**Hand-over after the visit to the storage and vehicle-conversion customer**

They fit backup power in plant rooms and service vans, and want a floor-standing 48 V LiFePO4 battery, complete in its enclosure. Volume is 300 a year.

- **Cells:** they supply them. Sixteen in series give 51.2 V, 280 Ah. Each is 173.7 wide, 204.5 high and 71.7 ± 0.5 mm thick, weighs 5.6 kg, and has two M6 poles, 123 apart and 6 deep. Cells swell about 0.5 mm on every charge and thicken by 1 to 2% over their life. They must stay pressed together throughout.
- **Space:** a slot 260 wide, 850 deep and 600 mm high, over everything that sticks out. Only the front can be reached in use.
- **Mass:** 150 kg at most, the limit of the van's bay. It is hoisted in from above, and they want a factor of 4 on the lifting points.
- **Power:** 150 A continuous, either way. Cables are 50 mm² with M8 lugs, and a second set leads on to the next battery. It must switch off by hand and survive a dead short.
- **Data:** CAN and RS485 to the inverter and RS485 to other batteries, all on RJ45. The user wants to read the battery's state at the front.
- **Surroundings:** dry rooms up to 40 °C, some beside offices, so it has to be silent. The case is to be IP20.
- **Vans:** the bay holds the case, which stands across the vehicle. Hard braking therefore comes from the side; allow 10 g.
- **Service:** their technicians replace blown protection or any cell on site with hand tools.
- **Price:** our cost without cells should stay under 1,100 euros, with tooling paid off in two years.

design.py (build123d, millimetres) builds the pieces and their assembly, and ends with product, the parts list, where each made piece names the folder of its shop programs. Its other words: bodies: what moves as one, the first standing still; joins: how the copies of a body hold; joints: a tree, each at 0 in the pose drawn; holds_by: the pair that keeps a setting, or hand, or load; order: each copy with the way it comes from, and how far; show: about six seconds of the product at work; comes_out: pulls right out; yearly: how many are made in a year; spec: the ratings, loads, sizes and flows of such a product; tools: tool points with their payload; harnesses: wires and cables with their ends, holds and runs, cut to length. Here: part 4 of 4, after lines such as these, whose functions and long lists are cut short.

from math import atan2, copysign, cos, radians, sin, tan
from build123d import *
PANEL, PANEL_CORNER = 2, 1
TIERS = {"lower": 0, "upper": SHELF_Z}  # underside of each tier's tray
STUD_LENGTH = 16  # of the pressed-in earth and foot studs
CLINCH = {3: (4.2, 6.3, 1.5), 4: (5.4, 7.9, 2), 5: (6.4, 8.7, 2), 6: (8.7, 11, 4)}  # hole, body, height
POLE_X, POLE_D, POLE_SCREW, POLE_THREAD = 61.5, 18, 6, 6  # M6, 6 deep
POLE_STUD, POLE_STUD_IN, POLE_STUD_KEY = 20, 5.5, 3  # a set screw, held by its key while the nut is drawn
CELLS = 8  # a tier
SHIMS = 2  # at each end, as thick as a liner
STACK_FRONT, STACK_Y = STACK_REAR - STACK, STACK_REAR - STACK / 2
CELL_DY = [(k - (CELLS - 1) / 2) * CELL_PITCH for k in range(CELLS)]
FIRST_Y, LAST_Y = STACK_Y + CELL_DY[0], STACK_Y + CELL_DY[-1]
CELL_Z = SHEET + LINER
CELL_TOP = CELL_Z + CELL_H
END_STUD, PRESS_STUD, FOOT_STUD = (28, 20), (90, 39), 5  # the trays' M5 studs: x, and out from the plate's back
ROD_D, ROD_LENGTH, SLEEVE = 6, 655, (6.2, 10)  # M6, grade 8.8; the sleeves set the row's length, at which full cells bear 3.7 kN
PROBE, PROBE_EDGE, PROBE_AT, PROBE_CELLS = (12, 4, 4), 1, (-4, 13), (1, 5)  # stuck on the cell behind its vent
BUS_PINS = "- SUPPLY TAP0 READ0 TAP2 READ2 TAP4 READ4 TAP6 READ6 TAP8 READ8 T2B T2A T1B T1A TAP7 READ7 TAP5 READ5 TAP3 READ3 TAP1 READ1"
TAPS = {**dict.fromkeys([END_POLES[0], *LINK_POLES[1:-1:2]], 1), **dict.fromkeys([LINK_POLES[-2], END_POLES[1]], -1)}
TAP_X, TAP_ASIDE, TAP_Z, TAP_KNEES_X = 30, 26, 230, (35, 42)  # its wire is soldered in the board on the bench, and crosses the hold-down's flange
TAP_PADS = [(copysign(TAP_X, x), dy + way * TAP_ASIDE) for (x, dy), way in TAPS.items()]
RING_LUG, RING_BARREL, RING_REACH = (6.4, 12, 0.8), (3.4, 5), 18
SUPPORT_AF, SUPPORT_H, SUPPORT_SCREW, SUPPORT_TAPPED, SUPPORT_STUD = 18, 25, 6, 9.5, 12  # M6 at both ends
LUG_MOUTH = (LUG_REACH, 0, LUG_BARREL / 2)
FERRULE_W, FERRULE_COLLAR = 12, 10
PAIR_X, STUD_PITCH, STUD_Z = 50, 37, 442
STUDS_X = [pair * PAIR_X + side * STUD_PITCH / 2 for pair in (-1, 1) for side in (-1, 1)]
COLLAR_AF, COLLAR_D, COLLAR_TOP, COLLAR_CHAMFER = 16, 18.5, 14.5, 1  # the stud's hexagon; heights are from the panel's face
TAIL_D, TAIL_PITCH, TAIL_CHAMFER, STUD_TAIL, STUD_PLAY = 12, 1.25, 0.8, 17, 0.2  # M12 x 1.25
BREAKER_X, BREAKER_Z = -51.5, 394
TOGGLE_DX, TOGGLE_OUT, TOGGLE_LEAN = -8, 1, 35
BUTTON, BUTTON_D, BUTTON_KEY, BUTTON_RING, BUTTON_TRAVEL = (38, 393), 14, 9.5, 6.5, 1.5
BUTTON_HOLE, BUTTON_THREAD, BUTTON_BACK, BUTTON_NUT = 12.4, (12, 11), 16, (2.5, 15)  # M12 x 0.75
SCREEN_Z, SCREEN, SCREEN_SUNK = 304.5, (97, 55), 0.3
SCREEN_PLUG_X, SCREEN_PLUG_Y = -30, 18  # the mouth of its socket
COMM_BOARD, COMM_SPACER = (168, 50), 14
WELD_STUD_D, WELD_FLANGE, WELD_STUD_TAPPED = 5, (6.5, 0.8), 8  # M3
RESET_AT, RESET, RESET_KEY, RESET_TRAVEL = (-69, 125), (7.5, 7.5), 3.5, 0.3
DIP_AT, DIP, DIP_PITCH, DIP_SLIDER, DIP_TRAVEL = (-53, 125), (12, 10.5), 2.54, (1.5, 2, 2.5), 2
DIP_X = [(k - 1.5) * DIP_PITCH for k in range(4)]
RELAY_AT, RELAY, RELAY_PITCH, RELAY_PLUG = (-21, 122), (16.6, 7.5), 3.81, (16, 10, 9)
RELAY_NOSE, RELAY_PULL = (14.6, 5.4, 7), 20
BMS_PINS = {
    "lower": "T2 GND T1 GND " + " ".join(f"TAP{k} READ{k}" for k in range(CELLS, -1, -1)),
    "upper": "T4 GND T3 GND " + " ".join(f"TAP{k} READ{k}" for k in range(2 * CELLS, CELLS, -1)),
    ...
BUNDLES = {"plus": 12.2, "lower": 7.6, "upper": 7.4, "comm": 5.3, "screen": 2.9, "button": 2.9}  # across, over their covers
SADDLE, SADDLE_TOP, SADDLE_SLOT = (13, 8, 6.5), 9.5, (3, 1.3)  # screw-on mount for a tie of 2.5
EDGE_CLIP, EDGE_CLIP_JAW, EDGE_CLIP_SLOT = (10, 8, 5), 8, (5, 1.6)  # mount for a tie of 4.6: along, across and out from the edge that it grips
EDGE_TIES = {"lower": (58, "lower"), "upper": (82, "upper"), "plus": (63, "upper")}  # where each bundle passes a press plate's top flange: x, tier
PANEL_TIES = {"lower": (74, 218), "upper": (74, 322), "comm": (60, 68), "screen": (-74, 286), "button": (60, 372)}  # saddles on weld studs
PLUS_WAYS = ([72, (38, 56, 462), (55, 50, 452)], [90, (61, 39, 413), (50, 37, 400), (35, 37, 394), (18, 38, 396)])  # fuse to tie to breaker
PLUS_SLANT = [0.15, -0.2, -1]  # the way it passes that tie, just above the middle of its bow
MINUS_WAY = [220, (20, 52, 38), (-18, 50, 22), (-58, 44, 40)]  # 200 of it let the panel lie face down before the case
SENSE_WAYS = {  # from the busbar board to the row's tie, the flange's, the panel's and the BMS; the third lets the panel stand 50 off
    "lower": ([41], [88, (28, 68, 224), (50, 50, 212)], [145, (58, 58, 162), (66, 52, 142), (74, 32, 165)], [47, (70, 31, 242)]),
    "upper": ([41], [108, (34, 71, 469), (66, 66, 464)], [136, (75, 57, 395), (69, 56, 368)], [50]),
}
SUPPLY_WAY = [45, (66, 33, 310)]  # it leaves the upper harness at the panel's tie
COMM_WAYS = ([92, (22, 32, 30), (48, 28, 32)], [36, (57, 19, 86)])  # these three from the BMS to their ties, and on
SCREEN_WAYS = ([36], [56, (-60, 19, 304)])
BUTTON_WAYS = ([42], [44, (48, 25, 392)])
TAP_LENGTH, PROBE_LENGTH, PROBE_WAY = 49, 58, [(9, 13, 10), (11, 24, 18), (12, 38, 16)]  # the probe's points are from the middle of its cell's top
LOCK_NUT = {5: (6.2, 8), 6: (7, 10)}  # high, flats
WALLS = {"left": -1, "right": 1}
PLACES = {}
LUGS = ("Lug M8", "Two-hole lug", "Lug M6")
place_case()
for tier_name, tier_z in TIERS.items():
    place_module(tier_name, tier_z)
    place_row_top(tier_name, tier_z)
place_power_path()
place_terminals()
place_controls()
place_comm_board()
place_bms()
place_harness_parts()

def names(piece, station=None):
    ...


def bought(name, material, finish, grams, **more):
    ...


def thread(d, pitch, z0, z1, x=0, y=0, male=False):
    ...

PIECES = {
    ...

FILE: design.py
    "Pole stud": {"bought": f"ISO4026 M{POLE_SCREW}x{POLE_STUD}", "material": "stainless steel 304", "finish": "stainless steel"},
    "Tapping screw": {"bought": "TAPPING 2.9x9.5"},
    "Tie rod": {"bought": f"ROD M{ROD_D}x{ROD_LENGTH}"},
    "Foot stud": {"bought": f"STUD M{FOOT_STUD}x{STUD_LENGTH}"},
    "Support stud": {"bought": f"STUD M{SUPPORT_SCREW}x{SUPPORT_STUD}"},
    "Weld stud": bought(f"capacitor-discharge weld stud {WELD_STUD_D} x {COMM_SPACER}, tapped M3, unplated", "mild steel S235", "steel", 2,
                        threads=[thread(3, 0.5, COMM_SPACER, COMM_SPACER - WELD_STUD_TAPPED)]),
    **{f"Lock nut M{d}": {"bought": f"ISO7040 M{d}"} for d in LOCK_NUT},
    **{f"Clinch nut M{d}": {"bought": f"CLINCH M{d}"} for d in CLINCH},
    **{f"Nut M{d}": {"bought": f"ISO4032 M{d}"} for d in (6, 8)},
    "Thin nut M8": {"bought": "ISO4035 M8", "material": "brass C360", "finish": "brass"},
    "Thin nut M12": {"bought": f"ISO4035 M{TAIL_D}x{TAIL_PITCH}"},
    "Terminal nut": {"bought": "ISO4032 M8", "material": "stainless steel 304", "finish": "stainless steel"},
    **{f"Washer M{d}": {"bought": f"ISO7089 M{d}"} for d in (5, 6)},
    "Spring washer": bought("split spring washer DIN 127 M8", "stainless spring steel 301", "stainless steel", 1.6),
    **{f"Conical washer M{d}": bought(f"conical washer DIN 6796 M{d}", "spring steel", "zinc steel", grams) for d, grams in ((6, 1.4), (8, 3.1))},
    "Disc spring": bought("disc spring DIN 2093 A 25 x 12.2 x 1.5, 2.05 high", "spring steel", "zinc steel", 4.4),
}


def joined(kind, host, station, *pieces):
    return [[copy, host, kind] for piece in pieces for copy in names(piece, station)]


def linings(tier):
    """Liner and shims of the press plate, and of the end plate, from the steel inward."""
    return [[liner, *names("Shim", tier)[k * SHIMS:(k + 1) * SHIMS]] for k, liner in enumerate(names("End liner", tier))]


def module_joins(tier, tray_copy):
    (hold_down,), cells = names("Hold-down", tier), names("Cell", tier)
    (front_plate,), (rear_plate,), (front, rear) = names("Press plate", tier), names("End plate", tier), linings(tier)
    return [
        *joined("press", tray_copy, tier, "Clinch nut M4", "Clinch nut M5", "Foot stud"),
        *joined("glue", tray_copy, tier, "Base liner", "Kerb"),
        *joined("press", *names("Press plate", tier), tier, "Support stud"),
        *[[a, b, "glue"] for a, b in zip(names("Side packer", tier), names("Side liner", tier))],
        *[[a, b, "glue"] for a, b in zip(names("Foam pad", tier), names("Separator", tier))],
        *[[a, b, "glue"] for a, b in (*zip(front, [front_plate, *front]), *zip(rear, [rear_plate, *rear]))],
        *[[probe, cells[k], "glue"] for probe, k in zip(names("Thermistor", tier), PROBE_CELLS)],
        *joined("press", hold_down, tier, "Standoff"),
        *joined("glue", hold_down, tier, "Cushion strip"),
        *joined("clamp", front_plate, tier, "Edge clip"),
    ]


COMM_PARTS = ("RJ45 socket", "Serial socket", "Green lamp", "Red lamp", "Relay riser")
BMS_PARTS = ("Transistor", "BMS rail", "Balance choke", "Balance capacitor")
JOINS = [
    *module_joins("lower", "Floor-1"),
    *module_joins("upper", "Shelf-1"),
    *[join for wall in WALLS for join in joined("press", *names("Side wall", wall), wall, "Clinch nut M4")],
    *joined("press", "Lid-1", "lid", "Clinch nut M4", "Clinch nut M5"),
    *joined("press", "Rear panel-1", "earth", "Earth stud"),
    ["Clinch nut M6-1", "Tier strap-1", "press"],
    *joined("weld", "Front panel-1", None, "Weld stud"),  # by capacitor discharge, which leaves the face unmarked
    *joined("press", "Breaker bracket-1", "breaker", "Clinch nut M3", "Clinch nut M4"),
    *joined("solder", "Comm board-1", "comm", *COMM_PARTS, "Reset switch", "Address switch"),
    ["Relay header-1", "Relay riser-1", "solder"],
    *joined("solder", "BMS board-1", "bms", *BMS_PARTS),
    *[[a, b, "solder"] for a, b in zip(names("BMS terminal"), names("BMS rail"))],
    *joined("glue", "Screen clamp-1", "screen", "Screen pad"),
    ["Rear liner-1", "Rear panel-1", "glue"],
    ["Riser sleeve-1", "Tier riser-1", "press"],  # shrunk on
    *[[sleeve, f"{lug}-1", "press"] for sleeve, lug in zip(names("Lug sleeve"), LUGS)],  # likewise
    *joined("press", "Terminal insulator-1", None, "Red boot"),  # stretched on, and pulled off by hand
    *joined("press", "Terminal insulator-2", None, "Black boot"),  # likewise
    ["Rating label-1", "Front panel-1", "glue"],
    ["Board pad-1", "BMS base plate-1", "glue"],  # it clings by its own tack, and is then squeezed
    ["Transistor pad-1", "BMS heat plate-1", "glue"],  # likewise
    ["Panel pad-1", "Heat block-1", "glue"],  # likewise
]


# ======== Harnesses

ABOVE, BELOW, AHEAD, BEHIND = [0, 0, 1], [0, 0, -1], [0, -1, 0], [0, 1, 0]
LEAD_MM2, PACK_AMPS, BALANCE_AMPS, SIGNAL_AMPS = 50, 150, 2, 0.01
RAIL_AMPS = {"B+": 0.2, "+12V": 0.13, "+5V": 0.3, "RING": SIGNAL_AMPS}


def xyz(vector):
    return [round(v, 2) + 0 for v in vector]


def run(stops, ways, cover=None, **more):
    """Through these ends and holds in turn, with one of the ways from each to the next."""
    via = [item for stop, way in zip(stops, (*ways, ())) for item in (stop, *way)]
    return {"via": via, **({"cover": cover} if cover else {}), **more}


def tie(piece, copy, high, bundle):
    """A heat-stabilised cable tie that holds the bundle on top of a mount so high."""
    spot = PLACES[piece][names(piece).index(copy)][1]
    return {"tie": copy, "at": xyz((spot * Pos(0, 0, high + BUNDLES[bundle] / 2)).position), "along": xyz(spot.y_axis.direction)}


def panel_tie(bundle):
    return tie("Tie saddle", dict(zip(PANEL_TIES, names("Tie saddle", "panel ties")))[bundle], SADDLE[2], bundle)


def edge_tie(bundle):
    return tie("Edge clip", dict(zip(EDGE_TIES, names("Edge clip")))[bundle], EDGE_CLIP[2], bundle)


def crimped(copy, on, by, mouth, out):
    """The end in a lug or ferrule that is a piece; mouth and out are in that piece's coordinates."""
    piece = copy.rpartition("-")[0]
    way = Axis(mouth, out).located(PLACES[piece][names(piece).index(copy)][1])
    return {"on": on, "drawn": copy, "by": by, "at": xyz(way.position), "out": xyz(way.direction)}


def lug_end(copy, on, stud):
    """The lug is crimped on after the cable has been threaded through its sleeve."""
    return {**crimped(copy, on, f"ring M{stud}", LUG_MOUTH, (1, 0, 0)), "mm2": LEAD_MM2, "fitted_in_place": True}


def bms_end(header):
    return {"board": "BMS board-1", "ref": f"J{list(BMS_PINS).index(header) + 1}"}


def power_leads():
    """Fine-stranded silicone cable in braid. Both go on the front panel on the bench."""
    return [
        {"name": "Plus lead", "after": "Ferrule-1",
         "ends": {"fuse": {**lug_end("Lug M8-1", "Fuse-1", 8), "after": "@fuse lug"}, "breaker": crimped("Ferrule-1", "Breaker-1", "ferrule", (0, 0, FERRULE_COLLAR), ABOVE)},
         "holds": {"flange": {**edge_tie("plus"), "along": PLUS_SLANT, "after": "@fuse lug"}},
         "runs": [run(("fuse", "flange", "breaker"), PLUS_WAYS, "red braid", dressed=True)],
         "wires": [["PACK+", "fuse.1", "breaker.1", f"{LEAD_MM2} mm2 red silicone", PACK_AMPS]]},
        {"name": "Minus lead", "after": "@black lead lug",
         "ends": {"bms": lug_end("Two-hole lug-1", "BMS terminal-2", 6), "strap": {**lug_end("Lug M6-1", "Minus strap-1", 6), "after": "@minus lug"}},
         "runs": [run(("bms", "strap"), [MINUS_WAY], "braid")],
         "wires": [["B-", "bms.1", "strap.1", f"{LEAD_MM2} mm2 black silicone", PACK_AMPS]]},
    ]


def tap_wires(tier, z):
    """From each pad of the busbar board through its grommet to a pole. They lie before the fuses, so they are short, thick and of silicone."""
    (board,), straps = names("Busbar board", tier), {"lower": ("Minus strap-1", "Tier strap-1"), "upper": ("Fuse strap-1", "Tier riser-1")}[tier]
    lugs = [copy for station in (f"{tier} front", tier, f"{tier} rear") for copy in names("Ring lug", station)]
    bars = (straps[0], *names("Cell link", tier), straps[1])
    return [{"name": f"{tier.title()} tap {k}", "after": names("Grommet", tier)[k],
             "ends": {"pad": {"board": board, "ref": f"J{k + 2}", "out": ABOVE},
                      "pole": {**crimped(lug, bar, "ring M6", (RING_REACH, 0, (RING_BARREL[0] + RING_LUG[2]) / 2), (1, 0, 0)), "after": lug}},
             "runs": [run(("pad", "pole"), [[TAP_LENGTH, *[xyz((copysign(out, x), STACK_Y + dy, z + TAP_Z)) for out in TAP_KNEES_X]]], dressed=True)],
             "wires": [[f"POLE{k}", "pad.1", "pole.1", "0.5 mm2 white silicone", BALANCE_AMPS]]}
            for k, (lug, bar, (x, dy)) in enumerate(zip(lugs, bars, TAP_PADS))]


def probe_leads(tier, z):
    """Each comes with its plug on, and rises through the corner of a vent window, clear of the vent."""
    (board,), leads = names("Busbar board", tier), []
    for n, (probe, cell) in enumerate(zip(names("Thermistor", tier), PROBE_CELLS), 1):
        top = Vector(0, STACK_Y + CELL_DY[cell], z + CELL_TOP)
        leads.append({"name": f"{tier.title()} probe {n}", "after": board,
                      "ends": {"probe": {"on": probe, "by": "lead", "at": xyz(top + (PROBE_AT[0] + PROBE[0] / 2, PROBE_AT[1], PROBE[2] / 2)), "out": [1, 0, 0], "row": BEHIND, "pitch": 1},
                               "board": {"board": board, "ref": f"J{len(TAPS) + 1 + n}"}},
                      "runs": [run(("probe", "board"), [[PROBE_LENGTH, *[xyz(top + point) for point in PROBE_WAY]]], "bonded")],
                      "wires": [[f"T{n}{leg}", f"probe.{pin}", f"board.{pin}", "AWG26 black PTFE", SIGNAL_AMPS] for pin, leg in enumerate("AB", 1)]})
    return leads


def sense_harness(tier):
    """From a busbar board to the BMS. The string runs forward through the upper tier, so that board's tap 0 is the pack's 16.
    It is laid with its tier, and is plugged into the BMS and tied to the front panel as that goes on, while it still stands 50 off."""
    (board,), (saddle,), here, there = names("Busbar board", tier), names("Tie saddle", f"{tier} tie"), BUS_PINS.split(), BMS_PINS[tier].split()
    taps, probes = (range(CELLS + 1), (1, 2)) if tier == "lower" else (range(2 * CELLS, CELLS, -1), (3, 4))

    def wire(net, pin, kind, amps):
        return [net if net == there[pin] else f"{net}>{there[pin]}", f"row.{here.index(net) + 1}", f"bms.{pin + 1}", kind, amps]

    kinds = (("TAP", "AWG22 orange", BALANCE_AMPS), ("READ", "AWG26 white", SIGNAL_AMPS))
    return {"name": f"{tier.title()} sense", "after": names("Edge clip", tier)[0],
            "ends": {"row": {"board": board, "ref": "J1"}, "bms": bms_end(tier)},
            "holds": {"channel": tie("Tie saddle", saddle, SADDLE[2], tier), "flange": edge_tie(tier), "panel": {**panel_tie(tier), "after": "@front"}},
            "runs": [run(("row", "channel", "flange", "panel", "bms"), SENSE_WAYS[tier], "braid")],
            "wires": [*[wire(f"{net}{k}", there.index(f"{net}{tap}"), kind, amps) for k, tap in enumerate(taps) for net, kind, amps in kinds],
                      *[wire(f"T{n}{leg}", there.index(f"T{probe}") + k, f"AWG26 {colour}", SIGNAL_AMPS)
                        for n, probe in enumerate(probes, 1) for k, (leg, colour) in enumerate((("A", "yellow"), ("B", "black")))]]}


def upper_harness():
    """It also brings the BMS its supply, and is dead until it is plugged into its busbar board, after the riser."""
    harness = sense_harness("upper")
    harness["ends"]["supply"] = bms_end("supply")
    harness["runs"].append(run(("panel", "supply"), [SUPPLY_WAY]))
    harness["wires"].append(["SUPPLY>B+", f"row.{BUS_PINS.split().index('SUPPLY') + 1}", "supply.1", "AWG24 red", RAIL_AMPS["B+"]])
    for late in (harness["ends"]["row"], harness["holds"]["channel"]):
        late["after"] = names("Bolt M6x12", "lap")[0]
    return harness


def panel_lead(header, name, after, far_end, ways, cover):
    """From the BMS to another part of the front panel, wire for wire."""
    pins = [(pin, net) for pin, net in enumerate(BMS_PINS[header].split(), 1) if net != "-"]
    (rail,) = (net for _, net in pins if net in RAIL_AMPS)
    kinds = {rail: ("AWG26 red", RAIL_AMPS[rail]), "GND": ("AWG26 black", RAIL_AMPS[rail])}
    signals = {"TX": "AWG26 yellow", "RX": "AWG26 blue"}
    plugged = {"after": names("Pan screw M3x20")[0]}
    return {"name": name, "after": after, "ends": {"bms": {**bms_end(header), **plugged}, header: far_end}, "holds": {"panel": {**panel_tie(header), **plugged}},
            "runs": [run(("bms", "panel", header), ways, cover)],
            "wires": [[net, f"bms.{pin}", f"{header}.{k}", *kinds.get(net, (signals.get(net[-2:], "AWG26 white"), SIGNAL_AMPS))] for k, (pin, net) in enumerate(pins, 1)]}


HARNESSES = [
    *power_leads(),
    sense_harness("lower"),
    upper_harness(),
    panel_lead("comm", "Communication lead", "@comm", {"board": "Comm board-1", "ref": "J1"}, COMM_WAYS, "grey braid"),
    panel_lead("screen", "Screen lead", "Tapping screw-1",
               {"on": "Screen-1", "by": "JST XH 4", "at": [SCREEN_PLUG_X, SCREEN_PLUG_Y, SCREEN_Z], "out": [-1, 0, 0], "row": ABOVE}, SCREEN_WAYS, "braid"),
    panel_lead("button", "Button lead", "Button nut-1",
               {"on": "Power button-1", "by": "lead", "at": [BUTTON[0], BUTTON_BACK, BUTTON[1]], "out": BEHIND, "row": ABOVE, "pitch": 1.5}, BUTTON_WAYS, "braid"),
    *[lead for tier, z in TIERS.items() for lead in (*tap_wires(tier, z), *probe_leads(tier, z))],
]


# ======== Order of assembly

def put(what, way, travel=40):
    return {"put": [what] if isinstance(what, str) else what, "from": way, "travel": travel}


def fit(station, *pieces, way=None, travel=40):
    """Steps for these pieces at a station, one after the other; without a way, each copy comes down its own axis."""
    steps = []
    for piece in pieces:
        sides = {}
        for copy, (its, spot) in zip(names(piece), PLACES[piece]):
            if its == station:
                sides.setdefault(tuple(way or (round(v) for v in spot.z_axis.direction)), []).append(copy)
        steps += [put(alike, list(side), travel) for side, alike in sides.items()]
    return steps


def group(name, first, *steps):
    return {"group": name, "steps": [{"put": [first]}, *steps]}


def module_steps(tier):
    """The empty clamp is stood on its tray, slack, and the cells are set into it one at a time, so no row is ever lifted.
    The shims are counted from the cells' thickness, gauged empty. Then the rods are drawn up until their sleeves stop them.
    The busbar board comes with its tap wires soldered in, each with grommet and ring lug on it; the grommets are pressed down into their slots."""
    cells, sleeves, (front, rear) = names("Cell", tier), names("Rod sleeve", tier), linings(tier)
    row = [copy for layer in zip(cells, names("Foam pad", tier), names("Separator", tier)) for copy in layer]
    return [
        group(f"{tier} press plate", *names("Press plate", tier), *fit(tier, "Support stud", way=BEHIND), *[put(copy, BEHIND) for copy in front]),
        group(f"{tier} clamp", *names("End plate", tier), *[put(copy, AHEAD) for copy in rear], *fit(tier, "Side liner", way=AHEAD), put(f"@{tier} press plate", AHEAD),
              put(sleeves[::2], [-1, 0, 0]), put(sleeves[1::2], [1, 0, 0]), *fit(tier, "Tie rod", travel=ROD_LENGTH + 30), *fit(tier, "Washer M6", "Lock nut M6")),
        put(f"@{tier} clamp", ABOVE, 260), *[put(copy, ABOVE, 260) for copy in (cells[-1], *reversed(row))], *foot_nuts(tier), *fit(tier, "Side packer", travel=80),
        group(f"{tier} hold-down", *names("Hold-down", tier), *fit(tier, "Standoff", way=BELOW), *fit(f"{tier} tie", "Tie saddle", "Pan screw M3x8"), *fit(tier, "Cushion strip")),
        put(f"@{tier} hold-down", ABOVE, 60), *fit(f"{tier} hold-down", "Washer M6", "Bolt M6x12"), *fit(tier, "Thermistor"),
        *fit(tier, "Busbar board"), *fit(tier, "Grommet", way=ABOVE), *fit(tier, "Post"),
    ]


def tray_steps(tier):
    left, right = names("Kerb", tier)
    return [*fit(tier, "Clinch nut M4", "Clinch nut M5"), *fit(tier, "Foot stud", way=BELOW),
            {"put": [left], "path": [[20, 0, 0], [0, 0, 40]]}, {"put": [right], "path": [[-20, 0, 0], [0, 0, 40]]}, *fit(tier, "Base liner")]


def foot_nuts(tier):
    """The rear ones come in by the open end of the case, under the end plate's top flange."""
    return [step for piece in ("Washer M5", "Lock nut M5") for step in (put(names(piece, tier)[:2], ABOVE), {"put": names(piece, tier)[2:], "path": [[0, 0, 30], [0, 120, 0]]})]


def sleeved(station, lug):
    (step,) = fit(station, lug)
    return [group(f"{station} lug", *step["put"], *fit(station, "Lug sleeve")), put(f"@{station} lug", step["from"])]


def bolts(station):
    return fit(station, "Ring lug", "Conical washer M6", "Nut M6", "Bolt M6x12", "Bolt M6x16")


# Torques in N m: M6 in the power path 5, rods 2.5, hold-downs 6, fuse nuts 9, brass M8 terminals 6, their M12 panel nuts 2.5.
# A second spanner holds the tier strap while its lap is drawn tight. The lug's two bolts hold the minus strap on its supports while its pole nut is.
# The M3 to M5 screws of case and boards, and the panel nuts, take threadlocker.
# Lugs and ferrule are crimped on, and the lugs' sleeves shrunk, when the leads are made; they are listed where they are bolted
ORDER = [
    # Lower tier. No cell is linked until the steel round it is fast.
    {"put": ["Floor-1"]},
    *tray_steps("lower"), *module_steps("lower"),
    *[step for wall, s in WALLS.items()
      for step in (group(f"{wall} wall", *names("Side wall", wall), *fit(wall, "Clinch nut M4")), put(f"@{wall} wall", [s, 0, 0]))],
    *fit("lower", "Pan screw M4x8", "Button screw M4x8"),
    *fit("lower", "Pole stud", "Cell link"), *bolts("lower"),
    *fit("lower front", "Strap support"), *fit("lower front", "Minus strap", travel=120), *bolts("lower front"),
    group("strap", "Tier strap-1", *fit("lower rear", "Clinch nut M6")), put("@strap", ABOVE), *bolts("lower rear"), *fit("lower", "Edge clip"),
    *fit("lower", "Roof liner", travel=260), *fit("lower", "Button screw M3x8"),
    # Shelf and upper tier, over the covered lower one
    group("shelf", "Shelf-1", *tray_steps("upper")),
    put("@shelf", ABOVE, 260), *fit("upper", "Pan screw M4x8"),
    *module_steps("upper"), *fit("upper", "Button screw M4x8"),
    group("holder", "Fuse holder-1", *fit("holder", "Bolt M8x30", "Stud sleeve", "Thin nut M8")), put("@holder", ABOVE, 60),
    *fit("holder", "Washer M6", "Cap screw M6x16"),
    *fit("upper", "Pole stud", "Cell link"), *bolts("upper"), *fit("upper front", "Fuse strap"), *bolts("upper front"), *fit("upper", "Edge clip"),
    # Front panel, built on the bench
    group("comm", "Comm board-1", *fit("comm", *COMM_PARTS, "Relay header"),
          put(["Reset switch-1", "Reset key-1"], AHEAD), put(["Address switch-1", *names("Address slider")], AHEAD)),
    group("bms", "BMS board-1", *fit("bms", *BMS_PARTS, "BMS terminal")),
    group("breaker", "Breaker bracket-1", *fit("breaker", "Clinch nut M3", "Clinch nut M4", "DIN rail", "Pan screw M4x8"),
          put(["Breaker-1", "Breaker toggle-1"], ABOVE, 60), put("Positive bridge-1", [-1, 0, 0]), put("Ferrule-1", [1, 0, 0]),
          *fit("breaker", "Breaker screw")),  # they are captive, and are only drawn tight here
    group("clamp", "Screen clamp-1", *fit("screen", "Screen pad")),
    group("block", "Heat block-1", put("Panel pad-1", AHEAD)),
    group("front", "Front panel-1", *fit("comm", "Weld stud"), *fit("panel ties", "Weld stud", "Tie saddle", "Pan screw M3x8"),
          *fit("guard feet", "Guard spacer", "Button screw M3x6"),
          *fit("terminals", "Terminal insulator", "Backing insulator", "Terminal stud", "Disc spring", "Thin nut M12", travel=60),
          put(["Power button-1", "Power key-1"], AHEAD), *fit("button", "Button nut"),
          *fit("screen", "Bezel"), put("Screen-1", BEHIND), put("@clamp", BEHIND), *fit("screen", "Tapping screw"),
          *fit("comm", "Spacer M3x14", "Button screw M3x8"), put("@comm", BEHIND), *fit("comm", "Pan screw M3x8"),
          *fit("bms", "Spacer M3x22", "Pan screw M3x8"), put("@block", BEHIND), *fit("bms", "BMS base plate", "Board pad", "Spacer ring 2"), put("@bms", BEHIND),
          *fit("bms", "Spacer ring 6", "Transistor pad", "BMS heat plate", "Pan screw M3x20"),
          put("Negative bridge-1", BEHIND, 60), *bolts("bms"),
          put("@breaker", BEHIND, 80), *fit("breaker", "Button screw M3x8"), *bolts("bridges"),
          *sleeved("black lead", "Two-hole lug"), *bolts("black lead"), *fit("guard", "Panel guard", "Button screw M3x6")),
    # The black lead is dead until it is bolted to its strap, with the panel lying before the case. The riser, and then the fuse, close the string last.
    # The BMS gets its minus first, then the lower taps, and last the upper taps and its supply: the upper busbar board is plugged after the riser, and pulled before it.
    *sleeved("minus", "Lug M6"), *bolts("minus"), put("@front", AHEAD, 100), *fit("front", "Pan screw M4x8"), *sleeved("fuse", "Lug M8"),
    group("riser", "Tier riser-1", {"put": ["Riser sleeve-1"], "along": "Tier riser-1"}), {"put": ["@riser"], "path": [[0, 0, 20], [0, 120, 0]]}, *bolts("upper rear"), *bolts("lap"),
    *fit("fuse", "Fuse", "Conical washer M8", "Nut M8"), *fit("upper", "Roof liner", "Button screw M3x8"),

    # Closing up
    group("rear", "Rear panel-1", *fit("earth", "Earth stud", way=AHEAD), *fit("rear", "Rear liner")), put("@rear", BEHIND),
    *fit("rear", "Pan screw M4x8"),
    group("lid", "Lid-1", *fit("lid", "Clinch nut M4", "Clinch nut M5", "Roof liner")), put("@lid", ABOVE), *fit("lid", "Pan screw M5x10"),
    *fit("ends", "Pan screw M4x8", "Button screw M5x8"),
    *[put(names("Lifting eye", wall), [s, 0, 0]) for wall, s in WALLS.items()], *fit("eyes", "Pan screw M5x10"),
    *fit("earth", "Conical washer M6", "Lock nut M6"), *fit("terminals", "Spring washer", "Terminal nut", "Red boot", "Black boot"), *fit("comm", "Relay plug"), *fit("front", "Rating label"),
]

LIFTED_NEWTONS = 1510

product = {
    "name": "51.2 V 280 Ah LiFePO4 battery",
    "yearly": 300,
    "pieces": PIECES,
    "bodies": {"case": ["Floor-1"], "toggle": ["Breaker toggle-1"], "power key": ["Power key-1"], "reset key": ["Reset key-1"], "relay plug": ["Relay plug-1"],
               **{f"slider {k}": [copy] for k, copy in enumerate(names("Address slider"), 1)}},
    "joins": JOINS,
    "joints": [
        {"name": "breaker", "type": "hinge", "on": "case", "moves": "toggle", "at": [BREAKER_X + TOGGLE_DX, -TOGGLE_OUT, BREAKER_Z], "axis": ABOVE,
         "range": [-2 * TOGGLE_LEAN, 0], "holds_by": ["Breaker-1", "Breaker toggle-1"]},
        {"name": "power", "type": "slide", "on": "case", "moves": "power key", "at": [BUTTON[0], 0, BUTTON[1]], "axis": BEHIND, "range": [0, BUTTON_TRAVEL]},
        {"name": "reset", "type": "slide", "on": "case", "moves": "reset key", "at": [RESET_AT[0], PANEL, RESET_AT[1]], "axis": BEHIND, "range": [0, RESET_TRAVEL]},
        {"name": "plug", "type": "slide", "on": "case", "moves": "relay plug", "at": [RELAY_AT[0], 0, RELAY_AT[1]], "axis": AHEAD, "range": [0, RELAY_PULL], "comes_out": True},
        *[{"name": f"address {k}", "type": "slide", "on": "case", "moves": f"slider {k}", "at": [DIP_AT[0] + dx, PANEL, DIP_AT[1]], "axis": BELOW,
           "range": [0, DIP_TRAVEL], "holds_by": ["Address switch-1", f"Address slider-{k}"]} for k, dx in enumerate(DIP_X, 1)],
    ],
    # One supply: sixteen cells in series, 51.2 V (40 to 58.4), 150 A, both poles floating; the rear stud takes the installer's earth wire.
    #   Plus: upper front pole, fuse strap, 200 A fuse, red 50 mm2 lead, breaker, positive bridge, positive studs.
    #   Minus: lower front pole, minus strap, black 50 mm2 lead, BMS B-, shunts, transistors (47 ohm across them for precharge), BMS P-, negative bridge, negative studs.
    #   Each tapped pole: a white 0.5 mm2 wire from a ring lug to its pad on the busbar board, 2 A.
    #   Taps 0 to 8 and two thermistors: lower harness, PHD 24 to PHD 22 on the BMS. Taps 9 to 16 and two thermistors: upper harness, PHD 24 to PHD 20.
    #   In them each tap has an AWG26 wire for measuring, fused at 0.5 A, and an AWG22 wire for the 2 A of the balancer, fused at 3 A.
    #   BMS supply, 51.2 V 0.2 A, fused at 1 A on the upper busbar board: red AWG24 in the upper harness, to a PH 3.
    #   From the BMS, in AWG26: button, 0.2 mA at most, and its lamp, 3.3 V, PH 4; screen, 12 V 0.13 A, PH 5 to XH 4; communication board, 5 V 0.3 A, PH 16.
    #   Each thermistor: its own twin lead to a PH 2 on the busbar board.
    "harnesses": HARNESSES,
    "order": ORDER,
    "show": [
        {"move": {"breaker": -2 * TOGGLE_LEAN}, "seconds": 0.8},
        {"move": {"reset": RESET_TRAVEL}, "seconds": 0.2},  # the controller restarts
        {"move": {"reset": 0}, "seconds": 0.2},
        {"move": {"plug": RELAY_PULL, **{f"address {k}": DIP_TRAVEL for k in (1, 2, 3, 4)}}, "seconds": 1},
        {"move": {"plug": 0, "address 1": 0}, "seconds": 0.8},
        {"move": {"power": BUTTON_TRAVEL}, "seconds": 0.7},
        {"light": True, "seconds": 1},
        {"move": {"power": 0}, "seconds": 0.4},
        {"move": {"breaker": 0}, "seconds": 1},
    ],
    "spec": {
        "size": [229, 765, 526],  # over eyes and boots
        "grams": 136000,
        "volts": 51.2, "amps": 150, "hz": 0, "ka": 8, "watts_lost": 160, "cooling": "AN",
        "ip": 20,  # of the case; boots cover the studs
        "mates": [*[[stud, "stud M8", [x, -COLLAR_TOP, STUD_Z], AHEAD] for stud, x in zip(names("Terminal stud"), STUDS_X)],
                  ["Cell-1", "prismatic 280"], *[[tray_copy, "prismatic bay 280", [0, FIRST_Y, z + CELL_Z], ABOVE] for tray_copy, z in zip(("Floor-1", "Shelf-1"), TIERS.values())],
                  ["DIN rail-1", "DIN rail"], ["Breaker-1", "DIN foot"],
                  ["Lug M8-1", "lug M8"], ["Lug M6-1", "lug M6"], ["Fuse holder-1", "class T holder 200"], ["RJ45 socket-1", "RJ45"], ["Serial socket-1", "RJ12"]],
        "swap": {"pull": ABOVE, "grip": "Lifting eye-1", "release": "terminal nuts", "live": False, "tools": True},
        "loads": [{"on": eye, "newtons": LIFTED_NEWTONS / 2, "way": ABOVE} for eye in names("Lifting eye")[::3]],  # two opposite eyes may carry it all
    },
}
